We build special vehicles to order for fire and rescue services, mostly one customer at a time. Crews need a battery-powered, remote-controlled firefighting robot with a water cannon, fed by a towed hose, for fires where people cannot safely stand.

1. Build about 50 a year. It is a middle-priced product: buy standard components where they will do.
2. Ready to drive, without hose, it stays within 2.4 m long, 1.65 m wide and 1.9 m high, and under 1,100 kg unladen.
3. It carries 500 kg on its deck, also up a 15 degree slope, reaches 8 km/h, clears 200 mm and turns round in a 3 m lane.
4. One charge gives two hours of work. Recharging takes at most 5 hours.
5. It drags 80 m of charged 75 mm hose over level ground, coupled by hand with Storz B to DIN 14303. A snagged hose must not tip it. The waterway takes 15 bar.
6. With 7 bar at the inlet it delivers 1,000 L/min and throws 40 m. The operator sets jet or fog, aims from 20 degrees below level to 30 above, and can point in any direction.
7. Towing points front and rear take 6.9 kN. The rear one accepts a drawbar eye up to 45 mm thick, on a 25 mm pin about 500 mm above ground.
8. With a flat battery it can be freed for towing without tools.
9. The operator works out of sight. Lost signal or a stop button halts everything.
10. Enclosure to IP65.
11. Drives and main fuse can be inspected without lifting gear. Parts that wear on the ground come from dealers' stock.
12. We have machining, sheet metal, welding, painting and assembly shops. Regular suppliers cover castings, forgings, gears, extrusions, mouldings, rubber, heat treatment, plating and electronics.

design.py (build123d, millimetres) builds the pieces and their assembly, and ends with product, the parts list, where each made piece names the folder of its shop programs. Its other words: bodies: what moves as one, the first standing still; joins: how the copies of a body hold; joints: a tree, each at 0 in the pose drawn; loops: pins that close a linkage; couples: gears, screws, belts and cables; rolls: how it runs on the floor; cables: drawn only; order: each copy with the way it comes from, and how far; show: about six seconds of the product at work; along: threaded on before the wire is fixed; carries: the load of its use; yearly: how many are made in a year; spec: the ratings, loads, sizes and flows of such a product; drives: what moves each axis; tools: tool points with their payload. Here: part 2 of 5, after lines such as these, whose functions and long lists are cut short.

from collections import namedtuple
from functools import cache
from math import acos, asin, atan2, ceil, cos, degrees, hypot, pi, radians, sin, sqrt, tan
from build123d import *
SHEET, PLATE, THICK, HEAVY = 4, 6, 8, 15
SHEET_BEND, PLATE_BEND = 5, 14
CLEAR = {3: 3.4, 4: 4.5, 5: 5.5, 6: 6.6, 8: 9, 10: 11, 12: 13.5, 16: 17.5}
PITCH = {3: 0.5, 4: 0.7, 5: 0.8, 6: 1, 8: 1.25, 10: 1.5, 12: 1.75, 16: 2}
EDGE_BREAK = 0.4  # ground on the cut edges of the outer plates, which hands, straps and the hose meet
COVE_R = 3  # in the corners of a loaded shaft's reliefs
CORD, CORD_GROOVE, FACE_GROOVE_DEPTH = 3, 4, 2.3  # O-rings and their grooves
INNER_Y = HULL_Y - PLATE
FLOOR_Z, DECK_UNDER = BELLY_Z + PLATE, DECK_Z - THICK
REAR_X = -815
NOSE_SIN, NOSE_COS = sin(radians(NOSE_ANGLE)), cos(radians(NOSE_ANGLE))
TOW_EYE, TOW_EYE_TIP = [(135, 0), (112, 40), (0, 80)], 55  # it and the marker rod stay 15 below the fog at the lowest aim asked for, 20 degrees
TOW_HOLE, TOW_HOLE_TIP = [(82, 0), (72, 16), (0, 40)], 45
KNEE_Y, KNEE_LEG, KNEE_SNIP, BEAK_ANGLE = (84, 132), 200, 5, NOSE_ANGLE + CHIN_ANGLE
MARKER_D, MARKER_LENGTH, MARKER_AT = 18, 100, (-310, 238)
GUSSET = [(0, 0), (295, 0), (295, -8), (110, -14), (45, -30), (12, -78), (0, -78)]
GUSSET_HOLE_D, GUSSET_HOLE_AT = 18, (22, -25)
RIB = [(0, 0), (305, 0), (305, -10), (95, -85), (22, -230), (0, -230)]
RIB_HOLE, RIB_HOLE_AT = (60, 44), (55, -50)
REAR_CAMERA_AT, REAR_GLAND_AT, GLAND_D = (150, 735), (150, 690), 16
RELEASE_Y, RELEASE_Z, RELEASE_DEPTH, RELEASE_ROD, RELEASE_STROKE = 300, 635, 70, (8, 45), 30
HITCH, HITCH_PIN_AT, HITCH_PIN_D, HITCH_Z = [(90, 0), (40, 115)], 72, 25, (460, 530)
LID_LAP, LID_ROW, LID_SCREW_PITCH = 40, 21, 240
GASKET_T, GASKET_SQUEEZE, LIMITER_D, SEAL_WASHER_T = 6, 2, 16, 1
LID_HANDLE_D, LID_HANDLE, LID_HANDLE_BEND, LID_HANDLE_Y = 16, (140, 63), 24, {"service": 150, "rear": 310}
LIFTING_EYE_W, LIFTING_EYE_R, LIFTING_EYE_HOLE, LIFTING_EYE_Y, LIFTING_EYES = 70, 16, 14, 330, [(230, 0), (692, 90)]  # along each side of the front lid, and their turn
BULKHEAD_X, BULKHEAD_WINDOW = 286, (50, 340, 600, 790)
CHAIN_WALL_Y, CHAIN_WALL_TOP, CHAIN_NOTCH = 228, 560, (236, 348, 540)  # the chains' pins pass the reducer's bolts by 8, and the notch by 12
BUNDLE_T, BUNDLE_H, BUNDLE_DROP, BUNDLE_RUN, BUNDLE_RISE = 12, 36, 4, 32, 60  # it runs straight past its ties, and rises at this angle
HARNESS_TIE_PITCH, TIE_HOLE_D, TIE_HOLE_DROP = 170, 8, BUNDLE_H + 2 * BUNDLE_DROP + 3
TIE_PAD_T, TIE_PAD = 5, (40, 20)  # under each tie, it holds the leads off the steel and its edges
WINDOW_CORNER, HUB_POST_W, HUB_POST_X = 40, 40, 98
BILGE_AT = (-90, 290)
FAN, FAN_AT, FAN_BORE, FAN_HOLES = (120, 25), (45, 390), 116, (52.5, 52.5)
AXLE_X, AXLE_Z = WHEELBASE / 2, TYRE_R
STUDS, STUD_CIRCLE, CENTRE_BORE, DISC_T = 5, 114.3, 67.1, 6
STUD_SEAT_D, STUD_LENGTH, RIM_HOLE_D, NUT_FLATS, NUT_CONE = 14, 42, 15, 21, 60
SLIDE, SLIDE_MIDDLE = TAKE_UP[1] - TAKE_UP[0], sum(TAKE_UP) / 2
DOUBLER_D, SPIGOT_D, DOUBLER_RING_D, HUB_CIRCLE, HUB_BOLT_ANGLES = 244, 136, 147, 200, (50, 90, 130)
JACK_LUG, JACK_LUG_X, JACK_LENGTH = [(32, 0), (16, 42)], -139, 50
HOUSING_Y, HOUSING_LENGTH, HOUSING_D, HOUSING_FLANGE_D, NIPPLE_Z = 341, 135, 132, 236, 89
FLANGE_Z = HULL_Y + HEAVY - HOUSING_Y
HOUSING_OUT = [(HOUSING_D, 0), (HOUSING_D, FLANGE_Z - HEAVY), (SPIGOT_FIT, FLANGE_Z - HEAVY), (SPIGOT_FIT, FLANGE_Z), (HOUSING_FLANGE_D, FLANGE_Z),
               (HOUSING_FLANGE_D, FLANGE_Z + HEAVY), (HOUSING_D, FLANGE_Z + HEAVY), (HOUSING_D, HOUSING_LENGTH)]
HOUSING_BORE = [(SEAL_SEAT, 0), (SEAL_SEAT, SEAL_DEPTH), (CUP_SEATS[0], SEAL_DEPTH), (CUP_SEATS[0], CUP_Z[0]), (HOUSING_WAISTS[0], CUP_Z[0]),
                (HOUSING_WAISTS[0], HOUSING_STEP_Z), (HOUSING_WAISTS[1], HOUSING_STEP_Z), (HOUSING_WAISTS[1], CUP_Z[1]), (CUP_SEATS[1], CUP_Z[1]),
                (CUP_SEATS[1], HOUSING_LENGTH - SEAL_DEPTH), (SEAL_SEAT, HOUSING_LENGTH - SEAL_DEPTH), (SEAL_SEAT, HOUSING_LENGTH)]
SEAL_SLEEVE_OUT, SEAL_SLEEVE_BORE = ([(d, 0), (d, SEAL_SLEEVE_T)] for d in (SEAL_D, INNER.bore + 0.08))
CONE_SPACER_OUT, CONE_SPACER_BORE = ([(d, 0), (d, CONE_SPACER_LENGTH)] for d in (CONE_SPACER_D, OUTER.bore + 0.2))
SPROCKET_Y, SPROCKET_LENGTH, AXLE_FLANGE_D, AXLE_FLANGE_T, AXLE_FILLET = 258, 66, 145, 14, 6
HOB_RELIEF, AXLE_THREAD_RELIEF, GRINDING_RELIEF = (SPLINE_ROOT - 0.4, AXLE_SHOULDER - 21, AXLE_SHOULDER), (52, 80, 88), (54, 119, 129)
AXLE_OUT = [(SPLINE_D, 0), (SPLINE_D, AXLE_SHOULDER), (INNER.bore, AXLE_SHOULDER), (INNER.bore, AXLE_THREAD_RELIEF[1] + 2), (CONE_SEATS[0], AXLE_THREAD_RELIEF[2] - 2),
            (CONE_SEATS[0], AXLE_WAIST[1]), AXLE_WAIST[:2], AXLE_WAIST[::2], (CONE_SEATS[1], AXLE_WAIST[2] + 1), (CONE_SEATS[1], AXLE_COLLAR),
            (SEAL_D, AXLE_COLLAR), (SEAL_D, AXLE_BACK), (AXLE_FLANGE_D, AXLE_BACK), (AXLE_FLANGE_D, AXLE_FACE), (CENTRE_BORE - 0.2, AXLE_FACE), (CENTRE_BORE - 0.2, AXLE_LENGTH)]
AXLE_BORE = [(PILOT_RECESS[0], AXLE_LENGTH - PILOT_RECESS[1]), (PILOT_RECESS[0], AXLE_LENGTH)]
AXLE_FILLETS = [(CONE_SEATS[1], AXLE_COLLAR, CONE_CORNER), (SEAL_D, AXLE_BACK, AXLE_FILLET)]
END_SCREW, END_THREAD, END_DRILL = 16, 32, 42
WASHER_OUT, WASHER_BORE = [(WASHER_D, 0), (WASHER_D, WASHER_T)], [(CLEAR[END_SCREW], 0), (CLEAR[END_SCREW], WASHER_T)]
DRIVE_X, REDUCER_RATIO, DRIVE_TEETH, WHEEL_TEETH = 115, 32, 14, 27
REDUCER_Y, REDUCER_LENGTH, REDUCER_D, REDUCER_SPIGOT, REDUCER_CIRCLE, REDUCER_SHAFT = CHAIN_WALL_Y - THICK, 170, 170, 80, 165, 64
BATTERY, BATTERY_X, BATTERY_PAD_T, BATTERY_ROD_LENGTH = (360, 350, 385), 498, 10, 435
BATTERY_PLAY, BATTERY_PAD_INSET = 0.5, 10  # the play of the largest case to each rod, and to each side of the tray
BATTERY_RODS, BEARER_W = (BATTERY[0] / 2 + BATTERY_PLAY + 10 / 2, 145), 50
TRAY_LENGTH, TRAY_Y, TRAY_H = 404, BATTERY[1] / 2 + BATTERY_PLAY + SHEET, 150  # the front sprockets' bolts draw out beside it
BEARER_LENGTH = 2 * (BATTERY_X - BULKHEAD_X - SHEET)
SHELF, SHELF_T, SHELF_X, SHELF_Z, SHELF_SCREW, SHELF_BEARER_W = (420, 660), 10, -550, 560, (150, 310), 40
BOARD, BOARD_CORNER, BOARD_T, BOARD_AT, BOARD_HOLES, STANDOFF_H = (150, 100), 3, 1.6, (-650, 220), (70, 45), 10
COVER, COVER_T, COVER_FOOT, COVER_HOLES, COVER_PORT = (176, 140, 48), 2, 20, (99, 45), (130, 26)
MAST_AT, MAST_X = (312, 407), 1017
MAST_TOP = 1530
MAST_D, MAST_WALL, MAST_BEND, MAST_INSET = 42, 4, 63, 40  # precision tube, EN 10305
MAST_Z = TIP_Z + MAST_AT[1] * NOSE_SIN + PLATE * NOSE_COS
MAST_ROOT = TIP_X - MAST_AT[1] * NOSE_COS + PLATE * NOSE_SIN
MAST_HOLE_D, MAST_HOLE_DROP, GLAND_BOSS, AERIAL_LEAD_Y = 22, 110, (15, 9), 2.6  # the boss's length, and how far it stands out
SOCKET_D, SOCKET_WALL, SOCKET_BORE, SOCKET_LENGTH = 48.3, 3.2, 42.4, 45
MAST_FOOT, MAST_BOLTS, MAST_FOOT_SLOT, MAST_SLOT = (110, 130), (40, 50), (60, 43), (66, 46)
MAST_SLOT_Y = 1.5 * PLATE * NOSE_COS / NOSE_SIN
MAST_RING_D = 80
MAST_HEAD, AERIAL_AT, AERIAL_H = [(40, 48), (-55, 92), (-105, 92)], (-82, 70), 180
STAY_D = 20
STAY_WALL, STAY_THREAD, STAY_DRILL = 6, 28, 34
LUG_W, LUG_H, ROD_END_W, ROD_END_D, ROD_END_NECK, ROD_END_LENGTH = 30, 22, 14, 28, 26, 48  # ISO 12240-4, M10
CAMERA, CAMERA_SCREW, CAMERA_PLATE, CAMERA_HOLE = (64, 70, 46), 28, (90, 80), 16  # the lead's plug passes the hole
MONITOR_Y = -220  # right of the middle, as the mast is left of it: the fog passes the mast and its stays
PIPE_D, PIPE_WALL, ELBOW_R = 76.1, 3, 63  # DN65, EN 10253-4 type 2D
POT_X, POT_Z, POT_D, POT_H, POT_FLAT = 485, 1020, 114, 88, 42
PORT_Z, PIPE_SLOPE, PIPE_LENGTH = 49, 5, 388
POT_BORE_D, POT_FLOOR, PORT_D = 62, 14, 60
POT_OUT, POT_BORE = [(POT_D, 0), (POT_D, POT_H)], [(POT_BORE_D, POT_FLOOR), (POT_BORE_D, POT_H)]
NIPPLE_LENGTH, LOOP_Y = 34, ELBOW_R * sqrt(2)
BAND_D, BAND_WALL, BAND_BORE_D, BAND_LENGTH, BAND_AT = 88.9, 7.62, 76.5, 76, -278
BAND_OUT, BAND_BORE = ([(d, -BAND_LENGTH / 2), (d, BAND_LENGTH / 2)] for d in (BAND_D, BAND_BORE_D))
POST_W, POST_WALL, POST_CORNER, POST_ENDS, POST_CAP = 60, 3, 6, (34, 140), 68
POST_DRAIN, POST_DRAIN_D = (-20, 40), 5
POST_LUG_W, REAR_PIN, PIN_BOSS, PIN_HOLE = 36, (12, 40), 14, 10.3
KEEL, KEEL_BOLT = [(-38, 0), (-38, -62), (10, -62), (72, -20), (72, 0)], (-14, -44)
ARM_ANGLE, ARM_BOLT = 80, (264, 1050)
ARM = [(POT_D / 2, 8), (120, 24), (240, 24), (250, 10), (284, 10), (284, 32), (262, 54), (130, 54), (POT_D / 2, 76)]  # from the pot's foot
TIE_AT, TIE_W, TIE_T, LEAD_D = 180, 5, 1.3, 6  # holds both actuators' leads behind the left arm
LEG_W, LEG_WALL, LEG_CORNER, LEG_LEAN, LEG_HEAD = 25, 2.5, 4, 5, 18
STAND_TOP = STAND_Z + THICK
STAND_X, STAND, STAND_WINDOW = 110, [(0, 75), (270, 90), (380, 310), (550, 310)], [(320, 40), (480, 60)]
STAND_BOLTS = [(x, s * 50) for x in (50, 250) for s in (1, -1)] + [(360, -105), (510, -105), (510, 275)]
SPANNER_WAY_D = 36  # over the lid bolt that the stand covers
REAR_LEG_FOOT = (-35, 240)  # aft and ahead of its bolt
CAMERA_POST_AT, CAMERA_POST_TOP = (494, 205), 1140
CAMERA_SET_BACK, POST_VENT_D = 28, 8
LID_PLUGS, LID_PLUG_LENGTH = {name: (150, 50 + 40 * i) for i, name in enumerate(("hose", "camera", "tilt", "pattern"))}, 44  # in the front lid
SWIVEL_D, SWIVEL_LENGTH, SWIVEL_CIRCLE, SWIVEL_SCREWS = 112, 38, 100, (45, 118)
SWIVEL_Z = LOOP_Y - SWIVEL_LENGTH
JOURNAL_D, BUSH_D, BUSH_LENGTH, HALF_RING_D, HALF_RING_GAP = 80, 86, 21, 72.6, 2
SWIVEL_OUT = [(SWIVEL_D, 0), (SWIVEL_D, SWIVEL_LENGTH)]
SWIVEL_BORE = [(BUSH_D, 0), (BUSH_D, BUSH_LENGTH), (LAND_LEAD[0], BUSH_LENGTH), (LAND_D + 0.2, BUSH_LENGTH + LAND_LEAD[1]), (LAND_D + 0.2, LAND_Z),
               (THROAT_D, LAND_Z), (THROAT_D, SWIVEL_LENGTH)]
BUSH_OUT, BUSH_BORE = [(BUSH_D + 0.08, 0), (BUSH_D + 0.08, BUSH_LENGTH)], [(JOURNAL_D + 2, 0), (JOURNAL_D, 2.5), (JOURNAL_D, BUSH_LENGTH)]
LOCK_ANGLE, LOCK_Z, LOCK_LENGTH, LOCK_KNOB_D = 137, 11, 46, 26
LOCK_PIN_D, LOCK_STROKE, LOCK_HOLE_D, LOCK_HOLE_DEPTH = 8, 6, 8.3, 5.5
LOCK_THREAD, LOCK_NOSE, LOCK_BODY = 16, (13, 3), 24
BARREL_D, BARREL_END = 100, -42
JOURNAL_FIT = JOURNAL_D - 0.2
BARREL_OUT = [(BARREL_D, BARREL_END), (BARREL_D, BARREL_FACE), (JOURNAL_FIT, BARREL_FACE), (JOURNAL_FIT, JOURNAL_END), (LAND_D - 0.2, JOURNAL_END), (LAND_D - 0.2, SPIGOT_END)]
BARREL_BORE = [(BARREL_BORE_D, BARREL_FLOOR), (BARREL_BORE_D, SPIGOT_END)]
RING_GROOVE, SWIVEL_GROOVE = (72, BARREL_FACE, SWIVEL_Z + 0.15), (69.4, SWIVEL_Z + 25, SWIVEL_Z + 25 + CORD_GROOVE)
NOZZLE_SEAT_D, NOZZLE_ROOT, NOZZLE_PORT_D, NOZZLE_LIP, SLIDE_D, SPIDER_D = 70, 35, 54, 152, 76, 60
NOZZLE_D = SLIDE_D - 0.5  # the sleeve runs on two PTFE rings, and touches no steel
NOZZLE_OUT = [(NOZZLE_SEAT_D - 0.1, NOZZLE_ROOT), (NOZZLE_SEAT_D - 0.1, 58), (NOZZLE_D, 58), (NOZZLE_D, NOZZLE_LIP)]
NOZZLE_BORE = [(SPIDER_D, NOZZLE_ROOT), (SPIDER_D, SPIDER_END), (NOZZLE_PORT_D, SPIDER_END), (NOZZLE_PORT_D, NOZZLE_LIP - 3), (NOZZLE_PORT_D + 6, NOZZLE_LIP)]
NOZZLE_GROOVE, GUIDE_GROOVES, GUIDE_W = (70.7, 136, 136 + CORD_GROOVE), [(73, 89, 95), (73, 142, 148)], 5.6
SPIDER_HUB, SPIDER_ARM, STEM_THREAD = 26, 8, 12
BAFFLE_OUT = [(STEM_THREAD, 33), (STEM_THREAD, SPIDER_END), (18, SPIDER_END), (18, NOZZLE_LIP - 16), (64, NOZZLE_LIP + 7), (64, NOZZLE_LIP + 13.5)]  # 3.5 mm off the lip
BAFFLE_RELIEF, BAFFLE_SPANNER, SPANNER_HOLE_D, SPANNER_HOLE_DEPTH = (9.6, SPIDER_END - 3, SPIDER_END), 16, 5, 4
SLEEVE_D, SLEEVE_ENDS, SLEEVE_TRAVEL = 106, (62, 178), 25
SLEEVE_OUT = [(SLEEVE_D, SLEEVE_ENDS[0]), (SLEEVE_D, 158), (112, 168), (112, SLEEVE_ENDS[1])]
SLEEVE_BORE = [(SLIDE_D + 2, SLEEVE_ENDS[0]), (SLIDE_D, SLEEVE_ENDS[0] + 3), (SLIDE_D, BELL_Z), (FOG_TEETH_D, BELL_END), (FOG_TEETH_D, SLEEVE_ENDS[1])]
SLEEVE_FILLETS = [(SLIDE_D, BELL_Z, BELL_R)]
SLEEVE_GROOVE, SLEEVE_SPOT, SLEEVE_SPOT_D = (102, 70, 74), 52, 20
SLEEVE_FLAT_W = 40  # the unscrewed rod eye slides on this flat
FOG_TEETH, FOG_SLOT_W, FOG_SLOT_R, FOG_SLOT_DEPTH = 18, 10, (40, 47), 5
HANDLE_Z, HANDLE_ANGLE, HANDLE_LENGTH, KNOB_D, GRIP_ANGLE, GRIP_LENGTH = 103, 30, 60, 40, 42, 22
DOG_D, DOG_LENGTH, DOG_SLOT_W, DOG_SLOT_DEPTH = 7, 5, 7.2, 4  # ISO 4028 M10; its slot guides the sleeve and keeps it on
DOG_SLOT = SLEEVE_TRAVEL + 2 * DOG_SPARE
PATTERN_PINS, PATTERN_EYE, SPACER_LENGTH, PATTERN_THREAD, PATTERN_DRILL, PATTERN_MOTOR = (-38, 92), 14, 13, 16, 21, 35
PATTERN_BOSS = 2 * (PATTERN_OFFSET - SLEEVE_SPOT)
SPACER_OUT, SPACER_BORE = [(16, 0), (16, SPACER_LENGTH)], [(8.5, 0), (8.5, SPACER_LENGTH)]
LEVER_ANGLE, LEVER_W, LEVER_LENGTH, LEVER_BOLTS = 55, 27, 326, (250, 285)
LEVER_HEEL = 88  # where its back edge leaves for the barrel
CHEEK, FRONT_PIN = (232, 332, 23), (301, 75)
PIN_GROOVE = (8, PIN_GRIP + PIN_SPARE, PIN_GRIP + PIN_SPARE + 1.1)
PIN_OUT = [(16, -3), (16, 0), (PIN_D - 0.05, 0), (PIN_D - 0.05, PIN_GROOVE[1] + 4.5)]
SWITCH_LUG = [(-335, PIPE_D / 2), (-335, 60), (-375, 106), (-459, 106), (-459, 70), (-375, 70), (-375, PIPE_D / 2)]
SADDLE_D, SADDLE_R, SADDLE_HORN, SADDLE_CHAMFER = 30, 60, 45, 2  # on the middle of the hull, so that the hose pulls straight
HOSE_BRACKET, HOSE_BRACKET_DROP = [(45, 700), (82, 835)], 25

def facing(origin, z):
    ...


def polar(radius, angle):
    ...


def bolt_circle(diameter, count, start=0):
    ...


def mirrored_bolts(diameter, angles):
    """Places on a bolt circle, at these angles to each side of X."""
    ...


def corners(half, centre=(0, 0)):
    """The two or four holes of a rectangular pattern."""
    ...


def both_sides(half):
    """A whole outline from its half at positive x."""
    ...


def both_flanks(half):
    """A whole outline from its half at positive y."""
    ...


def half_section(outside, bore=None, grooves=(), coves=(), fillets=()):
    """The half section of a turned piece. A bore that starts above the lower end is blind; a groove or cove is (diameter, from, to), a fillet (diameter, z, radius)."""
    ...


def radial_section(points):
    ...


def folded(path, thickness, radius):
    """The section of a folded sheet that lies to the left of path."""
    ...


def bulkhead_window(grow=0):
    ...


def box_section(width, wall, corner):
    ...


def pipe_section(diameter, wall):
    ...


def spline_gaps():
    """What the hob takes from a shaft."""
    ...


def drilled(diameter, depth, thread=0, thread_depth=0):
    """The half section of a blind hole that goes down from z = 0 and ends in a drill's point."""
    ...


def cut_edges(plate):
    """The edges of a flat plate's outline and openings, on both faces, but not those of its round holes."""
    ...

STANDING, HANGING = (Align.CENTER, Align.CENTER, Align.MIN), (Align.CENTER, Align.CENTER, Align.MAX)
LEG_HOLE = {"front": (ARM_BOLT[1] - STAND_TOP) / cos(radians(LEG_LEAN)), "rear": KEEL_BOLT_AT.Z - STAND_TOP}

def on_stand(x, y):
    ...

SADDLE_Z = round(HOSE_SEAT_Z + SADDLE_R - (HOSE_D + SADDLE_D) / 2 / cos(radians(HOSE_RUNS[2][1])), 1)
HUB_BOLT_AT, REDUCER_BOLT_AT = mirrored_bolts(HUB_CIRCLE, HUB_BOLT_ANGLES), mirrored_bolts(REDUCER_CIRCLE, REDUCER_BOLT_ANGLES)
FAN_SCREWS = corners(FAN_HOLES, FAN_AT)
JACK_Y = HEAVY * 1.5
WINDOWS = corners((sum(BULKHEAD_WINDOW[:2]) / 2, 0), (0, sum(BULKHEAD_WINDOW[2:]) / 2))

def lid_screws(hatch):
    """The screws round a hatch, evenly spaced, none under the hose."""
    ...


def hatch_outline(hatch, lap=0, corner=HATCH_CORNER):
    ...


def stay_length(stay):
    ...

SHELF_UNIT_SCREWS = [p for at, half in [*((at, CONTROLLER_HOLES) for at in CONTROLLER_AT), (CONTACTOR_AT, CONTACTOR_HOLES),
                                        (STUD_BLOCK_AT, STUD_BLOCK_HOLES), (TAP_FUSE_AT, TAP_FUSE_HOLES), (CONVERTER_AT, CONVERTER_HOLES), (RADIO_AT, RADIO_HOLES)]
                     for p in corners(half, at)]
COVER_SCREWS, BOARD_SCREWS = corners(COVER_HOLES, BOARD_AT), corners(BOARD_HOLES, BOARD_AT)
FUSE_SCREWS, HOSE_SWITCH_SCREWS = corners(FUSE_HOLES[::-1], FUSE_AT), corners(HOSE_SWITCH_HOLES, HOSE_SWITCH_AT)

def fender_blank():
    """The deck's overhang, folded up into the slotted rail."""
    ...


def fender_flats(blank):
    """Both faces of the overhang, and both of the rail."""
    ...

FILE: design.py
def fender_edges(blank):
    """Its cut edges on overhang, rail and bend, but for those that are welded to the deck and the rear plate."""
    bend = [edge for face in blank.faces().filter_by(GeomType.CYLINDER).sort_by(SortBy.AREA)[-2:] for edge in face.edges()]
    free = [edge for face in fender_flats(blank) for edge in face.edges() if edge not in bend and abs(edge.center().Y) > 1 and edge.center().X > REAR_X + 1]
    return free + [edge for edge in bend if edge.geom_type == GeomType.CIRCLE]


def make_left_fender():
    blank = fender_blank()
    with BuildPart() as fender:
        add(blank)
        chamfer(fender_edges(fender.part), EDGE_BREAK)
    return fender.part


def make_right_fender():
    left = make_left_fender()
    with BuildPart() as fender:
        add(left)
        mirror(about=Plane.XZ, mode=Mode.REPLACE)
    return fender.part


def make_gusset():
    with BuildPart() as gusset:
        with BuildSketch():
            Polygon(*GUSSET, align=None)
        extrude(amount=PLATE)
        with Locations(GUSSET_HOLE_AT):
            Hole(GUSSET_HOLE_D / 2)
    return gusset.part


def make_rib():
    with BuildPart() as rib:
        with BuildSketch() as outline:
            Polygon(*RIB, align=None)
            fillet(outline.vertices().sort_by_distance(RIB[3])[0], 60)
            with Locations(RIB_HOLE_AT):
                SlotOverall(*RIB_HOLE, rotation=90, mode=Mode.SUBTRACT)
        extrude(amount=PLATE)
        chamfer(cut_edges(rib.part), EDGE_BREAK)
    return rib.part


def make_bulkhead():
    near, far, notch = CHAIN_NOTCH
    half = [(near, FLOOR_Z), (near, notch), (far, notch), (far, FLOOR_Z), (INNER_Y, FLOOR_Z), (INNER_Y, DECK_UNDER)]
    window = bulkhead_window()
    with BuildPart() as bulkhead:
        with BuildSketch() as outline:
            Polygon(*both_sides(half), align=None)
            fillet(outline.vertices().filter_by_position(Axis.Y, notch, notch), 20)
            with Locations(*WINDOWS):
                add(window, mode=Mode.SUBTRACT)
        extrude(amount=SHEET)
        for places, diameter in [([BILGE_AT], CLEAR[8]), ([FAN_AT], FAN_BORE), (FAN_SCREWS, 4), (FUSE_SCREWS, 6)]:
            with Locations(*places):
                Hole(diameter / 2)
    return bulkhead.part


def make_chain_wall():
    """Carries a reducer, which drops into its slot, and a bundle of leads, which is tied below its top edge."""
    low, high = FLOOR_Z - AXLE_Z, CHAIN_WALL_TOP - AXLE_Z
    with BuildPart() as wall:
        with BuildSketch():
            Polygon(*both_sides([(BULKHEAD_X, low), (BULKHEAD_X, high)]), align=None)
            SlotCenterPoint((DRIVE_X, high), (DRIVE_X, 0), REDUCER_SPIGOT + 0.4, mode=Mode.SUBTRACT)
            with Locations((-DRIVE_X, low)):
                Circle(20, mode=Mode.SUBTRACT)  # bilge water runs through
        extrude(amount=THICK)
        with Locations((DRIVE_X, 0)), Locations(*REDUCER_BOLT_AT):
            Hole(CLEAR[12] / 2)
        with Locations((0, high - TIE_HOLE_DROP)), GridLocations(HARNESS_TIE_PITCH, 0, 3, 1):
            Hole(TIE_HOLE_D / 2)
    return wall.part


def doubler_blank():
    with BuildPart() as doubler:
        with BuildSketch():
            Circle(DOUBLER_D / 2)
            SlotCenterToCenter(SLIDE, SPIGOT_D, mode=Mode.SUBTRACT)
        extrude(amount=HEAVY)
        with Locations(*HUB_BOLT_AT):
            Hole(12 / 2)
    return doubler.part


def make_doubler():
    """The housing's spigot slides in its opening, and the flange on its O-ring."""
    blank = doubler_blank()
    with BuildPart() as doubler:
        add(blank)
        with BuildSketch(Plane.XY.offset(HEAVY)):
            SlotCenterToCenter(SLIDE, DOUBLER_RING_D + CORD_GROOVE)
            SlotCenterToCenter(SLIDE, DOUBLER_RING_D - CORD_GROOVE, mode=Mode.SUBTRACT)
        extrude(amount=-FACE_GROOVE_DEPTH, mode=Mode.SUBTRACT)
    return doubler.part


def make_jack_lug():
    """Its screw pushes a bearing housing along the slots, and holds it against the chain's pull."""
    with BuildPart() as lug:
        with BuildSketch() as outline:
            Polygon(*both_sides(JACK_LUG), align=None)
            fillet(outline.vertices().group_by(Axis.Y)[-1], 10)
        extrude(amount=HEAVY)
        with Locations((0, JACK_Y)):
            Hole(12 / 2)
    return lug.part


def make_hub_post():
    """One stands on each side of a hub, inside, and leads the wheel's moment into belly and deck."""
    with BuildPart() as post:
        Box(HUB_POST_W, DECK_UNDER - FLOOR_Z, THICK, align=Align.MIN)
    return post.part


def make_tow_eye():
    with BuildPart() as eye:
        with BuildSketch() as outline:
            Polygon(*both_sides(TOW_EYE), align=None)
            fillet(outline.vertices().sort_by(Axis.Y)[-1], TOW_EYE_TIP)
            Polygon(*both_sides(TOW_HOLE), align=None, mode=Mode.SUBTRACT)
            fillet(outline.vertices().sort_by_distance(TOW_HOLE[-1])[0], TOW_HOLE_TIP)
        extrude(amount=HEAVY)
    return eye.part


def make_nose_knee():
    """A pair stands inside the nose under each foot of the tow eye, and leads its pull into the chin."""
    with BuildPart() as knee:
        with BuildSketch():
            Polygon((KNEE_SNIP, 0), (KNEE_LEG, 0), polar(KNEE_LEG, BEAK_ANGLE), polar(KNEE_SNIP, BEAK_ANGLE), align=None)
        extrude(amount=THICK)
    return knee.part


def make_marker_rod():
    with BuildPart() as rod:
        with Locations((0, 0, MARKER_LENGTH)):
            Cylinder(MARKER_D / 2, MARKER_LENGTH + MARKER_D, align=HANGING)
        split(bisect_by=Plane((0, 0, 0), z_dir=(NOSE_SIN, 0, NOSE_COS)))
    return rod.part


def make_hitch_jaw():
    with BuildPart() as jaw:
        with BuildSketch() as outline:
            Polygon(*both_sides(HITCH), align=None)
            fillet(outline.vertices().group_by(Axis.Y)[-1], 30)
        extrude(amount=HEAVY)
        with Locations((0, HITCH_PIN_AT)):
            Hole(HITCH_PIN_D / 2 + 0.5)
    return jaw.part


def lid_outline(hatch, hole=CLEAR[8]):
    edge = hatch_outline(hatch, LID_LAP, LID_LAP - LID_ROW)
    with BuildSketch() as outline:
        add(edge)
        with Locations(*lid_screws(hatch)):
            Circle(hole / 2, mode=Mode.SUBTRACT)
    return outline.sketch


def make_front_lid():
    """Carries the monitor, and is hoisted with it to change the battery or a drive."""
    with BuildPart() as lid:
        extrude(lid_outline("front"), PLATE)
        extrude(hatch_outline("service"), PLATE, mode=Mode.SUBTRACT)
        chamfer(cut_edges(lid.part), EDGE_BREAK)
        for places, diameter in [([on_stand(*at) for at in STAND_BOLTS], CLEAR[12]), (LID_PLUGS.values(), GLAND_D), (lid_screws("service"), 8)]:
            with Locations(*places):
                Hole(diameter / 2)
    return lid.part


def make_rear_lid():
    with BuildPart() as lid:
        extrude(lid_outline("rear"), PLATE)
        chamfer(cut_edges(lid.part), EDGE_BREAK)
    return lid.part


def make_service_lid():
    with BuildPart() as lid:
        extrude(lid_outline("service"), PLATE)
        chamfer(cut_edges(lid.part), EDGE_BREAK)
    return lid.part


def make_lifting_eye():
    """Takes a shackle; four stand round the centre of mass of front lid and monitor."""
    with BuildPart() as eye:
        with BuildSketch() as outline:
            Polygon(*both_sides([(LIFTING_EYE_W / 2, 0), (LIFTING_EYE_R, 2 * LIFTING_EYE_R)]), align=None)
            fillet(outline.vertices().group_by(Axis.Y)[-1], LIFTING_EYE_R)
        extrude(amount=THICK)
        with Locations((0, LIFTING_EYE_R)):
            Hole(LIFTING_EYE_HOLE / 2)
    return eye.part


def make_lid_handle():
    span, height = LID_HANDLE
    with BuildPart() as handle:
        with BuildLine(Plane.XZ) as path:
            FilletPolyline((-span / 2, 0), (-span / 2, height), (span / 2, height), (span / 2, 0), radius=LID_HANDLE_BEND)
        with BuildSketch(), Locations((-span / 2, 0)):
            Circle(LID_HANDLE_D / 2)
        sweep(path=path.wire())
    return handle.part


def make_gasket(hatch):
    with BuildPart() as gasket:
        extrude(lid_outline(hatch, LIMITER_D - 0.6), GASKET_T)
        extrude(hatch_outline(hatch), GASKET_T, mode=Mode.SUBTRACT)
    return gasket.part


def make_front_gasket():
    return make_gasket("front")


def make_rear_gasket():
    return make_gasket("rear")


def make_service_gasket():
    return make_gasket("service")


def make_hose_bracket():
    """Stands on the rear plate, and cradles the saddle."""
    with BuildPart() as bracket:
        with BuildSketch() as outline:
            Polygon(*both_sides(HOSE_BRACKET + [(HOSE_BRACKET[-1][0], SADDLE_Z - HOSE_BRACKET_DROP)]), align=None)
            fillet(outline.vertices().group_by(Axis.Y)[0], 15)
            with Locations((0, SADDLE_Z)):
                Circle(SADDLE_R + SADDLE_D / 2, mode=Mode.SUBTRACT)
        extrude(amount=HEAVY)
    return bracket.part


def make_hose_saddle():
    """An open fairlead of round bar: the hose is laid in from above, and bends round a horn when the robot turns."""
    with BuildPart() as saddle:
        with BuildLine() as path:
            Line((-SADDLE_R, SADDLE_HORN), (-SADDLE_R, 0))
            ThreePointArc((-SADDLE_R, 0), (0, -SADDLE_R), (SADDLE_R, 0))
            Line((SADDLE_R, 0), (SADDLE_R, SADDLE_HORN))
        with BuildSketch(Plane.XZ.offset(-SADDLE_HORN)), Locations((-SADDLE_R, 0)):
            Circle(SADDLE_D / 2)
        sweep(path=path.wire())
        chamfer(saddle.edges().filter_by(GeomType.CIRCLE).group_by(Axis.Y)[-1], SADDLE_CHAMFER)
    return saddle.part


# ================================================================ hubs
def make_bearing_housing():
    """A seal and a cup at each end, and a grease nipple between the cups."""
    with BuildPart() as housing:
        revolve(half_section(HOUSING_OUT, HOUSING_BORE))
        with BuildSketch(Plane.XY.offset(FLANGE_Z)), Locations(*HUB_BOLT_AT):
            SlotCenterToCenter(SLIDE, CLEAR[12])
        extrude(amount=HEAVY, mode=Mode.SUBTRACT)
        with Locations(facing((0, 0, NIPPLE_Z), (1, 0, 0))):
            Cylinder(6 / 2, HOUSING_D, align=STANDING, mode=Mode.SUBTRACT)
    return housing.part


def make_axle():
    """Spline, M55 x 2 for the locknut, two stepped bearing seats, seal collar and wheel flange in one; the outer thread takes a puller."""
    gaps = spline_gaps()
    with BuildPart() as axle:
        revolve(half_section(AXLE_OUT, AXLE_BORE, coves=[HOB_RELIEF, AXLE_THREAD_RELIEF, GRINDING_RELIEF], fillets=AXLE_FILLETS))
        for end in (Rot(180, 0, 0), Pos(0, 0, AXLE_BORE[0][1])):
            revolve(end * drilled(END_SCREW - PITCH[END_SCREW], END_DRILL, END_SCREW, END_THREAD), mode=Mode.SUBTRACT)
        extrude(gaps, HOB_RELIEF[1] + COVE_R, dir=(0, 0, 1), mode=Mode.SUBTRACT)
        with Locations(*bolt_circle(STUD_CIRCLE, STUDS)):
            Hole(STUD_SEAT_D / 2)
    return axle.part


def make_seal_sleeve():
    """Between locknut and inner cone; the inner seal sits on it."""
    with BuildPart() as sleeve:
        revolve(half_section(SEAL_SLEEVE_OUT, SEAL_SLEEVE_BORE))
    return sleeve.part


def make_cone_spacer():
    """The locknut clamps both cones against it; it is ground to suit its hub, for 0.03 to 0.08 of end play."""
    with BuildPart() as spacer:
        revolve(half_section(CONE_SPACER_OUT, CONE_SPACER_BORE))
    return spacer.part


def make_end_washer():
    with BuildPart() as washer:
        revolve(half_section(WASHER_OUT, WASHER_BORE))
    return washer.part


# ================================================================ battery stowage and electrics
def make_battery_bearer():
    with BuildPart() as bearer:
        Box(BEARER_LENGTH, BEARER_W, HEAVY, align=STANDING)
        with Locations(*corners((BATTERY_RODS[0], 0))):
            Hole(10 / 2)
    return bearer.part


def make_battery_tray():
    """Its sides keep the battery off the sprockets."""
    with BuildPart() as tray:
        extrude(Plane.YZ * folded([(-TRAY_Y, TRAY_H), (-TRAY_Y, 0), (TRAY_Y, 0), (TRAY_Y, TRAY_H)], SHEET, SHEET_BEND), TRAY_LENGTH / 2, both=True)
        with Locations(*corners(BATTERY_RODS)):
            Hole(CLEAR[10] / 2)
    return tray.part


def make_battery_pad():
    with BuildPart() as pad:
        with BuildSketch():
            RectangleRounded(*(side - 2 * BATTERY_PAD_INSET for side in BATTERY[:2]), 10)
        extrude(amount=BATTERY_PAD_T)
    return pad.part


def make_battery_bar():
    with BuildPart() as bar:
        with BuildSketch():
            RectangleRounded(TRAY_LENGTH, BEARER_W, 8)
        extrude(amount=THICK)
        with Locations(*corners((BATTERY_RODS[0], 0))):
            Hole(CLEAR[10] / 2)
    return bar.part


def make_shelf_bearer():
    with BuildPart() as bearer:
        Box(SHELF_BEARER_W, 2 * INNER_Y, HEAVY, align=STANDING)
        with Locations(*corners((0, SHELF_SCREW[1]))):
            Hole(8 / 2)
    return bearer.part


def make_shelf():
    """Spreads the heat of the motor controllers and the converter."""
    with BuildPart() as shelf:
        with BuildSketch(), Locations((SHELF_X, 0)):
            RectangleRounded(*SHELF, 20)
        extrude(amount=SHELF_T)
        for places, diameter in [(corners(SHELF_SCREW, (SHELF_X, 0)), CLEAR[8]), (SHELF_UNIT_SCREWS + COVER_SCREWS, 6), (BOARD_SCREWS, 3)]:
            with Locations(*places):
                Hole(diameter / 2)
    return shelf.part


def make_control_board():
    with BuildPart() as board:
        with BuildSketch():
            RectangleRounded(*BOARD, BOARD_CORNER)
        extrude(amount=BOARD_T)
        with Locations(*corners(BOARD_HOLES)):
            Hole(3.2 / 2)
    return board.part


def make_board_cover():
    """Built lying on its top: two footed ends, and two skirts with a port for the plugs."""
    length, width, height = COVER
    x, y, inset = length / 2, width / 2, 3 * COVER_T
    with BuildPart() as cover:
        ends = [(-x - COVER_FOOT, height - COVER_T), (-x, height - COVER_T), (-x, 0), (x, 0), (x, height - COVER_T), (x + COVER_FOOT, height - COVER_T)]
        extrude(Plane.XZ * folded(ends, COVER_T, COVER_T), y - inset, both=True)
        extrude(Plane.YZ * folded([(-y, height - 1), (-y, 0), (y, 0), (y, height - 1)], COVER_T, COVER_T), x - inset, both=True)
        with BuildSketch(Plane.XZ), Locations((0, height)):
            RectangleRounded(COVER_PORT[0], 2 * COVER_PORT[1], 8)
        extrude(amount=y, both=True, mode=Mode.SUBTRACT)
        with Locations(*corners(COVER_HOLES)):
            Hole(CLEAR[6] / 2)
    return cover.part


# ================================================================ mast
def make_mast():
    """The origin is where its axis leaves the foot plate. The camera and aerial leads run inside."""
    reach, height = MAST_X - MAST_ROOT, MAST_TOP - MAST_Z
    with BuildPart() as mast:
        with BuildLine(Plane.XZ) as path:
            FilletPolyline((-MAST_INSET, 0), (reach, 0), (reach, height), radius=MAST_BEND)
        sweep(Plane.YZ.offset(-MAST_INSET) * pipe_section(MAST_D, MAST_WALL), path.wire())
        with Locations(facing((reach, 0, height - MAST_HOLE_DROP), (-1, 0, 0))):
            Cylinder(MAST_HOLE_D / 2, MAST_D, align=STANDING, mode=Mode.SUBTRACT)
    return mast.part


def make_mast_socket():
    with BuildPart() as socket:
        extrude(Plane.YZ.offset(SOCKET_LENGTH) * pipe_section(SOCKET_D, (SOCKET_D - SOCKET_BORE) / 2), -2 * SOCKET_LENGTH)
        split(bisect_by=Plane((0, 0, 0), z_dir=(NOSE_SIN, 0, NOSE_COS)))
    return socket.part


def mast_foot_blank():
    with BuildPart() as foot:
        with BuildSketch():
            RectangleRounded(*MAST_FOOT, 14)
            with Locations((0, PLATE / 2 * NOSE_COS / NOSE_SIN)):
                SlotOverall(*MAST_FOOT_SLOT, rotation=90, mode=Mode.SUBTRACT)
        extrude(amount=PLATE)
        with Locations(*corners(MAST_BOLTS)):
            Hole(CLEAR[8] / 2)
    return foot.part


def make_mast_foot():
    blank = mast_foot_blank()
    with BuildPart() as foot:
        add(blank)
        extrude(Pos(0, MAST_SLOT_Y) * pipe_section(MAST_RING_D + CORD + CORD_GROOVE, CORD_GROOVE), FACE_GROOVE_DEPTH, mode=Mode.SUBTRACT)
    return foot.part


def make_mast_head():
    with BuildPart() as head:
        with BuildSketch() as outline:
            Polygon(*both_flanks(MAST_HEAD), align=None)
            fillet(outline.vertices(), 12)
        extrude(amount=PLATE)
        Hole(CAMERA_HOLE / 2)
        with Locations(*corners((0, CAMERA_SCREW))):
            Hole(CLEAR[6] / 2)
        with Locations(*corners((0, AERIAL_AT[1]), (AERIAL_AT[0], 0))):
            Hole(GLAND_D / 2)
    return head.part


def make_stay_lug():
    with BuildPart() as lug:
        with BuildSketch():
            Circle(LUG_W / 2)
            Rectangle(LUG_W, LUG_H, align=(Align.CENTER, Align.MAX))
        extrude(amount=PLATE)
        Hole(10.5 / 2)
    return lug.part


def make_stay(stay):
    length = stay_length(stay)
    with BuildPart() as tube:
        extrude(pipe_section(STAY_D, STAY_WALL), length)
        for end in (Rot(180, 0, 0), Pos(0, 0, length)):
            revolve(end * drilled(10 - PITCH[10], STAY_DRILL, 10, STAY_THREAD), mode=Mode.SUBTRACT)
    return tube.part


def make_long_stay():
    return make_stay("long")


def make_short_stay():
    return make_stay("short")


def make_camera_plate():
    with BuildPart() as plate:
        with BuildSketch():
            RectangleRounded(*CAMERA_PLATE, 6)
        extrude(amount=SHEET)
        Hole(CAMERA_HOLE / 2)
        with Locations(*corners((0, CAMERA_SCREW))):
            Hole(CLEAR[6] / 2)
    return plate.part

# ================================================================ monitor stand
def make_stand_base():
    covered = [(x - STAND_X, y - MONITOR_Y) for x, y in lid_screws("front") if y < MONITOR_Y and STAND[1][0] < x - STAND_X < STAND[-1][0]]
    with BuildPart() as base:
        with BuildSketch() as outline:
            Polygon(*both_flanks(STAND), align=None)
            Polygon(*both_flanks(STAND_WINDOW), align=None, mode=Mode.SUBTRACT)
            fillet(outline.vertices(), 15)
        extrude(amount=THICK)
        chamfer(cut_edges(base.part), EDGE_BREAK)
        for places, diameter in [(STAND_BOLTS, CLEAR[12]), ([CAMERA_POST_AT], POST_VENT_D), (covered, SPANNER_WAY_D)]:
            with Locations(*places):
                Hole(diameter / 2)
    return base.part


def make_front_leg():
    """Its bolt runs along Y; it leans toward -X."""
    with BuildPart() as bar:
        with BuildSketch(Plane.XY.offset(LEG_HOLE["front"] + LEG_HEAD)):
            Rectangle(LEG_W, LEG_W)
        extrude(amount=-LEG_HOLE["front"] - 2 * LEG_HEAD)
        split(bisect_by=Plane((0, 0, 0), z_dir=(sin(radians(LEG_LEAN)), 0, cos(radians(LEG_LEAN)))))
        with Locations(facing((0, 0, LEG_HOLE["front"]), (0, 1, 0))):
            Hole(CLEAR[10] / 2)
    return bar.part


def make_rear_leg():
    """A long-footed plate, for it takes the drag of the hose."""
    (aft, fore), top = REAR_LEG_FOOT, LEG_HOLE["rear"] + LEG_HEAD
    with BuildPart() as leg:
        with BuildSketch() as outline:
            Polygon((aft, 0), (fore, 0), (fore, LEG_HEAD), (LEG_HEAD, top), (-LEG_HEAD, top), align=None)
            fillet(outline.vertices().group_by(Axis.Y)[-1], 10)
        extrude(amount=THICK)
        with Locations((0, LEG_HOLE["rear"])):
            Hole(CLEAR[10] / 2)
    return leg.part


def make_camera_post():
    with BuildPart() as post:
        extrude(box_section(LEG_W, LEG_WALL, LEG_CORNER), CAMERA_POST_TOP - STAND_TOP)
    return post.part


# ================================================================ fixed waterway
def make_feed_pipe():
    """Its front end, at the origin, is mitred to the pot's flat."""
    with BuildPart() as pipe:
        extrude(Plane.YZ.offset(-PIPE_LENGTH) * pipe_section(PIPE_D, PIPE_WALL), PIPE_LENGTH + PIPE_D)
        split(bisect_by=Plane((0, 0, 0), z_dir=(-cos(radians(PIPE_SLOPE)), 0, sin(radians(PIPE_SLOPE)))))
    return pipe.part


def make_pot():
    with BuildPart() as pot:
        revolve(half_section(POT_OUT, POT_BORE))
        split(bisect_by=Plane.YZ.offset(-POT_FLAT))
        with Locations(facing((0, 0, PORT_Z), (-1, 0, 0))):
            Cylinder(PORT_D / 2, POT_D, align=STANDING, mode=Mode.SUBTRACT)
    return pot.part


def make_nipple():
    with BuildPart() as nipple:
        extrude(pipe_section(PIPE_D, PIPE_WALL), NIPPLE_LENGTH)
    return nipple.part


def make_pipe_band():
    """Bored to pass the thickest pipe of ISO 1127 class D4."""
    with BuildPart() as band:
        revolve(half_section(BAND_OUT, BAND_BORE))
    return band.part


def make_actuator_post():
    """Coped to the band, whose axis is X."""
    with BuildPart() as post:
        extrude(Plane.XY.offset(POST_ENDS[0]) * box_section(POST_W, POST_WALL, POST_CORNER), POST_ENDS[1] - POST_ENDS[0])
        Cylinder(BAND_D / 2, 2 * POST_W, rotation=(0, 90, 0), mode=Mode.SUBTRACT)
        with Locations(facing((POST_DRAIN[0], POST_W / 2, POST_DRAIN[1]), (0, 1, 0))):
            Hole(POST_DRAIN_D / 2, 2 * POST_WALL)  # drains and vents the post
    return post.part


def make_post_cap():
    with BuildPart() as cap:
        with BuildSketch():
            RectangleRounded(POST_CAP, POST_CAP, POST_CORNER)
        extrude(amount=SHEET)
    return cap.part


def make_post_lug():
    x, y = REAR_PIN
    with BuildPart() as lug:
        with BuildSketch():
            Polygon((-POST_LUG_W / 2, 0), (POST_LUG_W / 2, 0), (x + PIN_BOSS, y), (x - PIN_BOSS, y), align=None)
            with Locations(REAR_PIN):
                Circle(PIN_BOSS)
                Circle(PIN_HOLE / 2, mode=Mode.SUBTRACT)
        extrude(amount=SHEET)
    return lug.part


def make_keel():
    """Hangs under the band, and steps up to the pipe ahead of it."""
    step = (BAND_D - PIPE_D) / 2
    with BuildPart() as keel:
        with BuildSketch():
            Polygon(*KEEL[:-1], (KEEL[-1][0], step), (BAND_LENGTH / 2 + SHEET, step), (BAND_LENGTH / 2 + SHEET, 0), align=None)
        extrude(amount=THICK)
        with Locations(KEEL_BOLT):
            Hole(CLEAR[10] / 2)
    return keel.part


def make_arm():
    with BuildPart() as arm:
        with BuildSketch():
            Polygon(*ARM, align=None)
        extrude(amount=THICK)
        with Locations((ARM_BOLT[0], ARM_BOLT[1] - POT_Z)):
            Hole(CLEAR[10] / 2)
    return arm.part


def make_switch_lug():
    """Welded to the feed pipe, it reaches aft past the coupling's claws."""
    with BuildPart() as lug:
        with BuildSketch() as outline:
            Polygon(*SWITCH_LUG, align=None)
            fillet(outline.vertices().filter_by_position(Axis.Y, PIPE_D / 2 + 1, PIPE_D * 2), 6)
        extrude(amount=THICK, dir=(0, 0, 1))
        with Locations(*HOSE_SWITCH_SCREWS):
            Hole(4 / 2)
    return lug.part


def swivel_screws():
    return mirrored_bolts(SWIVEL_CIRCLE, SWIVEL_SCREWS)


LOCK = facing((0, 0, LOCK_Z), (*polar(1, LOCK_ANGLE), 0))


def make_swivel_housing():
    with BuildPart() as housing:
        revolve(half_section(SWIVEL_OUT, SWIVEL_BORE))
        with Locations(*swivel_screws()):
            Hole(CLEAR[6] / 2)
        with Locations(LOCK):
            Cylinder(LOCK_THREAD / 2, SWIVEL_D, align=STANDING, mode=Mode.SUBTRACT)
    return housing.part


def make_swivel_bush():
    with BuildPart() as bush:
        revolve(half_section(BUSH_OUT, BUSH_BORE))
        with Locations(LOCK):
            Cylinder(CLEAR[12] / 2, BUSH_D, align=STANDING, mode=Mode.SUBTRACT)
    return bush.part


def make_half_ring():
    """Two of these lie in the barrel's groove and take the thrust of the water."""
    with BuildPart() as ring:
        with BuildSketch():
            Circle(SWIVEL_D / 2 + 1)
            Circle(HALF_RING_D / 2, mode=Mode.SUBTRACT)
            split(bisect_by=Plane.ZX.offset(HALF_RING_GAP / 2))
        extrude(amount=THICK)
        with Locations(*swivel_screws()[:2]):
            Hole(6 / 2)
    return ring.part


# ================================================================ tilting barrel and nozzle
def make_barrel():
    """Z is the tilt axis; water comes in through the spigot and leaves along X. The index pin finds its hole when the barrel is level."""
    lock_hole = revolve(drilled(LOCK_HOLE_D, LOCK_HOLE_DEPTH))
    with BuildPart() as barrel:
        revolve(half_section(BARREL_OUT, BARREL_BORE, [RING_GROOVE, SWIVEL_GROOVE]))
        with BuildSketch(Plane.YZ):
            Circle(NOZZLE_PORT_D / 2)
        extrude(amount=BARREL_D, mode=Mode.SUBTRACT)
        with BuildSketch(Plane.YZ.offset(NOZZLE_ROOT)):
            Circle(NOZZLE_SEAT_D / 2)
        extrude(amount=BARREL_D, mode=Mode.SUBTRACT)
        hole = Pos(PATTERN_PINS[0], 0, BARREL_END) * Rot(180, 0, 0) * drilled(6.8, PATTERN_DRILL, 8, PATTERN_THREAD)
        revolve(hole, Axis((PATTERN_PINS[0], 0, 0), (0, 0, 1)), mode=Mode.SUBTRACT)
        with Locations(Pos(0, 0, SWIVEL_Z) * LOCK * Pos(0, 0, JOURNAL_FIT / 2)):
            add(lock_hole, mode=Mode.SUBTRACT)
    return barrel.part


def make_nozzle():
    with BuildPart() as nozzle:
        revolve(half_section(NOZZLE_OUT, NOZZLE_BORE, [NOZZLE_GROOVE, *GUIDE_GROOVES]))
        floor = (*polar(NOZZLE_D / 2 - DOG_SLOT_DEPTH, 90 + HANDLE_ANGLE), HANDLE_Z + SLEEVE_TRAVEL / 2)
        with BuildSketch(Plane(floor, x_dir=(0, 0, 1), z_dir=(*floor[:2], 0))):
            SlotCenterToCenter(DOG_SLOT, DOG_SLOT_W)
        extrude(amount=2 * DOG_SLOT_DEPTH, mode=Mode.SUBTRACT)
    return nozzle.part


def make_spider():
    with BuildPart() as spider:
        with BuildSketch() as outline:
            Circle(SPIDER_HUB / 2)
            with PolarLocations(0, 3):
                Rectangle(SPIDER_D, SPIDER_ARM, align=(Align.MIN, Align.CENTER))
            Circle(SPIDER_D / 2 - 0.15, mode=Mode.INTERSECT)
            fillet([v for v in outline.vertices() if hypot(v.X, v.Y) < SPIDER_HUB / 2 + 1], 3)
        extrude(amount=HEAVY)
        Hole(STEM_THREAD / 2)
    return spider.part


def make_baffle():
    """Stem and head: 3.5 mm off the lip, the ring gap passes 21 L/s at 7 bar, before losses."""
    with BuildPart() as baffle:
        revolve(half_section(BAFFLE_OUT, grooves=[BAFFLE_RELIEF]))
        for x in (-BAFFLE_SPANNER, BAFFLE_SPANNER):
            revolve(Pos(x, 0, BAFFLE_OUT[-1][1]) * drilled(SPANNER_HOLE_D, SPANNER_HOLE_DEPTH), Axis((x, 0, 0), (0, 0, 1)), mode=Mode.SUBTRACT)
    return baffle.part


# On the sleeve: the actuator's screw, and the handle.
SLEEVE_BOSSES = [(facing((0, 0, PATTERN_PINS[1]), (1, 0, 0)), 8), (facing((0, 0, HANDLE_Z), (*polar(1, 90 + HANDLE_ANGLE), 0)), 10)]


def make_sleeve():
    """Drawn back, its bell lays the water on the teeth: they throw a third of it straight ahead, into the middle of the cone that passes between them.
    As it goes forward the water strikes the bell further in and leaves less steeply, until the plain bore gathers it into a jet."""
    with BuildPart() as sleeve:
        revolve(half_section(SLEEVE_OUT, SLEEVE_BORE, [SLEEVE_GROOVE], fillets=SLEEVE_FILLETS))
        with BuildSketch(Plane.XY.offset(SLEEVE_ENDS[1])), PolarLocations(sum(FOG_SLOT_R) / 2, FOG_TEETH):
            SlotCenterToCenter(FOG_SLOT_R[1] - FOG_SLOT_R[0], FOG_SLOT_W)
        extrude(amount=-FOG_SLOT_DEPTH, mode=Mode.SUBTRACT)
        with BuildSketch(Plane.YZ.offset(SLEEVE_SPOT)), Locations((0, PATTERN_PINS[1])):
            SlotCenterToCenter(2 * SLEEVE_TRAVEL, SLEEVE_FLAT_W, rotation=90)
        extrude(amount=SLEEVE_D, mode=Mode.SUBTRACT)
        for boss, thread in SLEEVE_BOSSES:
            with Locations(boss):
                Cylinder(thread / 2, SLEEVE_D, align=STANDING, mode=Mode.SUBTRACT)
            with Locations(boss * Pos(0, 0, SLEEVE_SPOT)):
                Cylinder(SLEEVE_SPOT_D / 2, SLEEVE_D, align=STANDING, mode=Mode.SUBTRACT)
    return sleeve.part


def make_lever():
    """Its heeled foot is cut to the barrel, and clear of the nozzle."""
    with BuildPart() as lever:
        with BuildSketch():
            Rectangle(LEVER_LENGTH, LEVER_W, align=(Align.MIN, Align.CENTER))
            Polygon((0, 0), (LEVER_HEEL, LEVER_W / 2), polar(BARREL_D / 2 + 3, 58), align=None)
            Circle(BARREL_D / 2, mode=Mode.SUBTRACT)
            Rectangle(2 * BARREL_D, SLIDE_D + 2, rotation=-LEVER_ANGLE, mode=Mode.SUBTRACT)
        extrude(amount=HEAVY)
        with Locations(*[(x, 0) for x in LEVER_BOLTS]):
            Hole(CLEAR[8] / 2)
    return lever.part


def make_lever_cheek():
    low, high, half = CHEEK
    with BuildPart() as cheek:
        with BuildSketch():
            with Locations(((low + high) / 2, 0)):
                RectangleRounded(high - low, 2 * half, 3)
            SlotCenterPoint((FRONT_PIN[0], FRONT_PIN[1] / 2), FRONT_PIN, 2 * PIN_BOSS)
        extrude(amount=SHEET)
        with Locations(*[(x, 0) for x in LEVER_BOLTS]):
            Hole(CLEAR[8] / 2)
        with Locations(FRONT_PIN):
            Hole(PIN_HOLE / 2)
    return cheek.part


def make_actuator_pin():
    with BuildPart() as pin:
        revolve(half_section(PIN_OUT, grooves=[PIN_GROOVE]))
    return pin.part


def make_spacer():
    with BuildPart() as spacer:
        revolve(half_section(SPACER_OUT, SPACER_BORE))
    return spacer.part


# ================================================================ standard parts
HEXAGON = {6: (10, 4, 5.2), 8: (13, 5.3, 6.8), 10: (16, 6.4, 8.4), 12: (18, 7.5, 10.8), 16: (24, 10, 14.8)}  # across flats, head, nut
CAP_HEAD = {3: (5.5, 2.5), 4: (7, 3), 6: (10, 5), 8: (13, 6), 10: (16, 8), 12: (18, 10), 16: (24, 14)}  # diameter, key


def hexagon(across_flats):
    with BuildSketch() as section:
        RegularPolygon(across_flats / 2, 6, major_radius=False)
    return section.sketch


def hex_bolt(d, length):
    with BuildPart() as bolt:
        extrude(hexagon(HEXAGON[d][0]), HEXAGON[d][1])
        Cylinder(d / 2, length, align=HANGING)
    return bolt.part


def cap_screw(d, length):
    with BuildPart() as screw:
        Cylinder(CAP_HEAD[d][0] / 2, d, align=STANDING)
        Cylinder(d / 2, length, align=HANGING)
        extrude(Pos(0, 0, d) * hexagon(CAP_HEAD[d][1]), -0.55 * d, mode=Mode.SUBTRACT)
    return screw.part


def nut(d, across_flats=None, height=None, insert=0):
    across_flats, height = across_flats or HEXAGON[d][0], height or HEXAGON[d][2]
    with BuildPart() as part:
        extrude(hexagon(across_flats), height)
        if insert:
            Cylinder(0.45 * across_flats, height + insert, align=STANDING)
        Hole(d / 2)
    return part.part


def ring(bore, outside, height):
    with BuildPart() as part:
        extrude(pipe_section(outside, (outside - bore) / 2), height)
    return part.part


def threaded_rod(d, length):
    with BuildPart() as rod:
        Cylinder(d / 2, length, align=HANGING)
    return rod.part


def o_ring(bore):
    with BuildPart() as seal:
        Torus((bore + CORD) / 2, CORD / 2)
    return seal.part


def make_housing_o_ring():
    """As it lies in the doubler's oblong groove."""
    with BuildPart() as seal:
        with BuildSketch(mode=Mode.PRIVATE) as path:
            SlotCenterToCenter(SLIDE, DOUBLER_RING_D)
        with BuildSketch(Plane.YZ), Locations((DOUBLER_RING_D / 2, 0)):
            Circle(CORD / 2)
        sweep(path=path.sketch.face().outer_wire())
    return seal.part


def make_wheel_stud():
    with BuildPart() as stud:
        Cylinder(10, 4, align=STANDING)
        Cylinder(STUD_SEAT_D / 2 + 0.04, AXLE_FLANGE_T - 2, align=HANGING)  # knurled
        Cylinder(12 / 2, STUD_LENGTH, align=HANGING)
    return stud.part


def seat_cone(depth):
    """The half section of a wheel nut's cone, down from the rim's face."""
    return radial_section([(0, 0), (NUT_FLATS / 2, 0), (NUT_FLATS / 2 - depth * tan(radians(NUT_CONE / 2)), -depth), (0, -depth)])


def make_wheel_nut():
    with BuildPart() as part:
        extrude(hexagon(NUT_FLATS), 12)
        revolve(seat_cone(4))
        Hole(12 / 2)
    return part.part


def make_grease_nipple():
    with BuildPart() as nipple:
        revolve(radial_section([(0, -5.5), (3, -5.5), (3, 3), (2.2, 5), (3.25, 7.5), (2, 10), (0, 10)]))
        extrude(hexagon(7), 3)
    return nipple.part


def make_handle_stud():
    """Its top is z = 0."""
    with BuildPart() as stud:
        Cylinder(10 / 2, HANDLE_LENGTH - DOG_LENGTH, align=HANGING)
        Cylinder(DOG_D / 2, HANDLE_LENGTH, align=HANGING)
        extrude(hexagon(5), -6, mode=Mode.SUBTRACT)
    return stud.part


def make_wing_screw():
    with BuildPart() as screw:
        with BuildSketch(Plane.XZ) as wings:
            Polygon(*both_sides([(7, 2), (20, 10), (18, 20), (10, 20), (4, 9)]), align=None)
            fillet(wings.vertices().filter_by_position(Axis.Y, 10, 20), 3)
        extrude(amount=1.5, both=True)
        Cone(8, 6.5, 10, align=STANDING)
        Cylinder(8 / 2, PATTERN_BOSS + 10, align=HANGING)
    return screw.part


def parallel_key(length, width, height):
    with BuildPart() as key:
        with BuildSketch(Plane.YZ):
            SlotOverall(length, width, rotation=90)
        extrude(amount=height)
    return key.part


def make_e_clip():
    with BuildPart() as clip:
        with BuildSketch():
            Circle(8)
            Circle(PIN_GROOVE[0] / 2, mode=Mode.SUBTRACT)
            Rectangle(10, 6.6, align=(Align.MIN, Align.CENTER), mode=Mode.SUBTRACT)
        extrude(amount=1)
    return clip.part


def gland(bore, leads=((0, 0),)):
    with BuildPart() as part:
        revolve(radial_section([(0, -8), (8, -8), (8, 0), (7.6, 0), (7.6, 5.5), (10.6, 5.5), (10.6, 19), (7.6, 25), (0, 25)]))
        extrude(hexagon(19), 3.5)
        with Locations(*leads):
            Hole(bore / 2)
    return part.part


def screwed_fitting(d, thread, across_flats, height):
    """A plug or a breather."""
    with BuildPart() as fitting:
        extrude(hexagon(across_flats), height)
        Cylinder(d / 2, thread, align=HANGING)
    return fitting.part


def make_release_body():
    """The sleeve of a brake's pull handle; the rear plate's outer face is z = 0."""
    with BuildPart() as body:
        extrude(hexagon(22), 8)
        Cylinder(GLAND_D / 2, 8, align=HANGING)
        Cylinder(7, RELEASE_DEPTH, align=HANGING)
        Hole(RELEASE_ROD[0] / 2 + 0.1)
    return body.part


def make_release_handle():
    d, inside = RELEASE_ROD
    with BuildPart() as handle:
        Cylinder(d / 2, 2 * inside)
        with Locations((0, 0, inside)):
            Cylinder(9, 80, rotation=(0, 90, 0))
    return handle.part


def make_standoff():
    with BuildPart() as standoff:
        extrude(hexagon(5.5), STANDOFF_H)
        Cylinder(1.5, 6, align=HANGING)
        with Locations((0, 0, STANDOFF_H)):
            Hole(1.5, 7)
    return standoff.part


def make_ball_knob():
    with BuildPart() as knob:
        with Locations((0, 0, 17)):
            Sphere(KNOB_D / 2)
        split(bisect_by=Plane.XY)
        Cylinder(5, 16, align=STANDING, mode=Mode.SUBTRACT)
    return knob.part


def make_index_plunger():
    with BuildPart() as body:
        with Locations((0, 0, LOCK_BODY)):
            Cylinder(LOCK_THREAD / 2, LOCK_BODY - LOCK_NOSE[1], align=HANGING)
        Cylinder(LOCK_NOSE[0] / 2, LOCK_BODY, align=STANDING)
        Hole(LOCK_PIN_D / 2 + 0.05)
    return body.part


def make_index_pin():
    """Pulled out, in its rest position."""
    with BuildPart() as pin:
        Cylinder(LOCK_PIN_D / 2, LOCK_LENGTH + 4, align=STANDING)
        with Locations((0, 0, LOCK_LENGTH + LOCK_KNOB_D / 2 - 0.1)):
            Sphere(LOCK_KNOB_D / 2)
    return pin.part


def blind_nut(d):
    """Welded on all round, it takes a bolt without a hole into the hull."""
    with BuildPart() as part:
        Cylinder(d, 2.25 * d, align=STANDING)
        Cylinder(d / 2, 1.75 * d, align=STANDING, mode=Mode.SUBTRACT)
    return part.part


def make_lid_plug():
    """A bulkhead coupler with a plug on each side; its flange lies on z = 0."""
    with BuildPart() as coupler:
        Cylinder(7, 2 * LID_PLUG_LENGTH)
        Cylinder(GLAND_D / 2, 8, align=HANGING)
        extrude(hexagon(19), 3.5)
    return coupler.part


def make_cable_tie():
    """Round an arm, whose middle plane is x = 0, and the two leads behind it."""
    low, high = ARM[2][1], ARM[-2][1]
    with BuildPart() as tie:
        with BuildSketch(mode=Mode.PRIVATE) as bundle:
            Polygon((-THICK / 2, low), (THICK / 2, low), (THICK / 2 + LEAD_D, low + 10), (THICK / 2 + LEAD_D, high - 4), (THICK / 2, high), (-THICK / 2, high), align=None)
        with BuildSketch():
            offset(bundle.sketch, TIE_T)
            add(bundle.sketch, mode=Mode.SUBTRACT)
        extrude(amount=TIE_W / 2, both=True)
    return tie.part


def make_harness_tie():
    """Through a chain wall, over its top edge and round the bundle; the origin is the wall's inner top corner."""
    low, out = -BUNDLE_H - 2 * BUNDLE_DROP, TIE_PAD_T + BUNDLE_T
    with BuildPart() as tie:
        with BuildSketch(mode=Mode.PRIVATE) as bundle:
            Polygon((-THICK, low), (0, low), (out, low + BUNDLE_DROP), (out, -BUNDLE_DROP), (0, 0), (-THICK, 0), align=None)
        with BuildSketch():
            offset(bundle.sketch, TIE_T)
            add(bundle.sketch, mode=Mode.SUBTRACT)
        extrude(amount=TIE_W / 2, both=True)
    return tie.part


def make_tie_pad():
    with BuildPart() as pad:
        with Locations((TIE_PAD_T / 2, -BUNDLE_DROP - BUNDLE_H / 2)):
            Box(TIE_PAD_T, *TIE_PAD)
    return pad.part


def make_edge_trim():
    with BuildPart() as trim:
        extrude(Pos(0, 0, -1.5) * (bulkhead_window(8) - bulkhead_window(-2)), SHEET + 3)
        extrude(bulkhead_window(9) - bulkhead_window(), SHEET, mode=Mode.SUBTRACT)
    return trim.part


def make_rod_end():
    """Its bolt runs along Z, its shank along X."""
    with BuildPart() as end:
        Cylinder(ROD_END_D / 2, 10.5)
        Cylinder(7, ROD_END_W)
        Cylinder(5, ROD_END_LENGTH, rotation=(0, 90, 0), align=STANDING)
        Hole(5)
    return end.part


def make_hitch_pin():
    with BuildPart() as pin:
        Cylinder(HITCH_PIN_D / 2, 120, align=HANGING)
        Cylinder(20, 12, align=STANDING)
        with Locations((0, 0, 34)):
            Torus(26, 4, rotation=(0, 90, 0))
    return pin.part
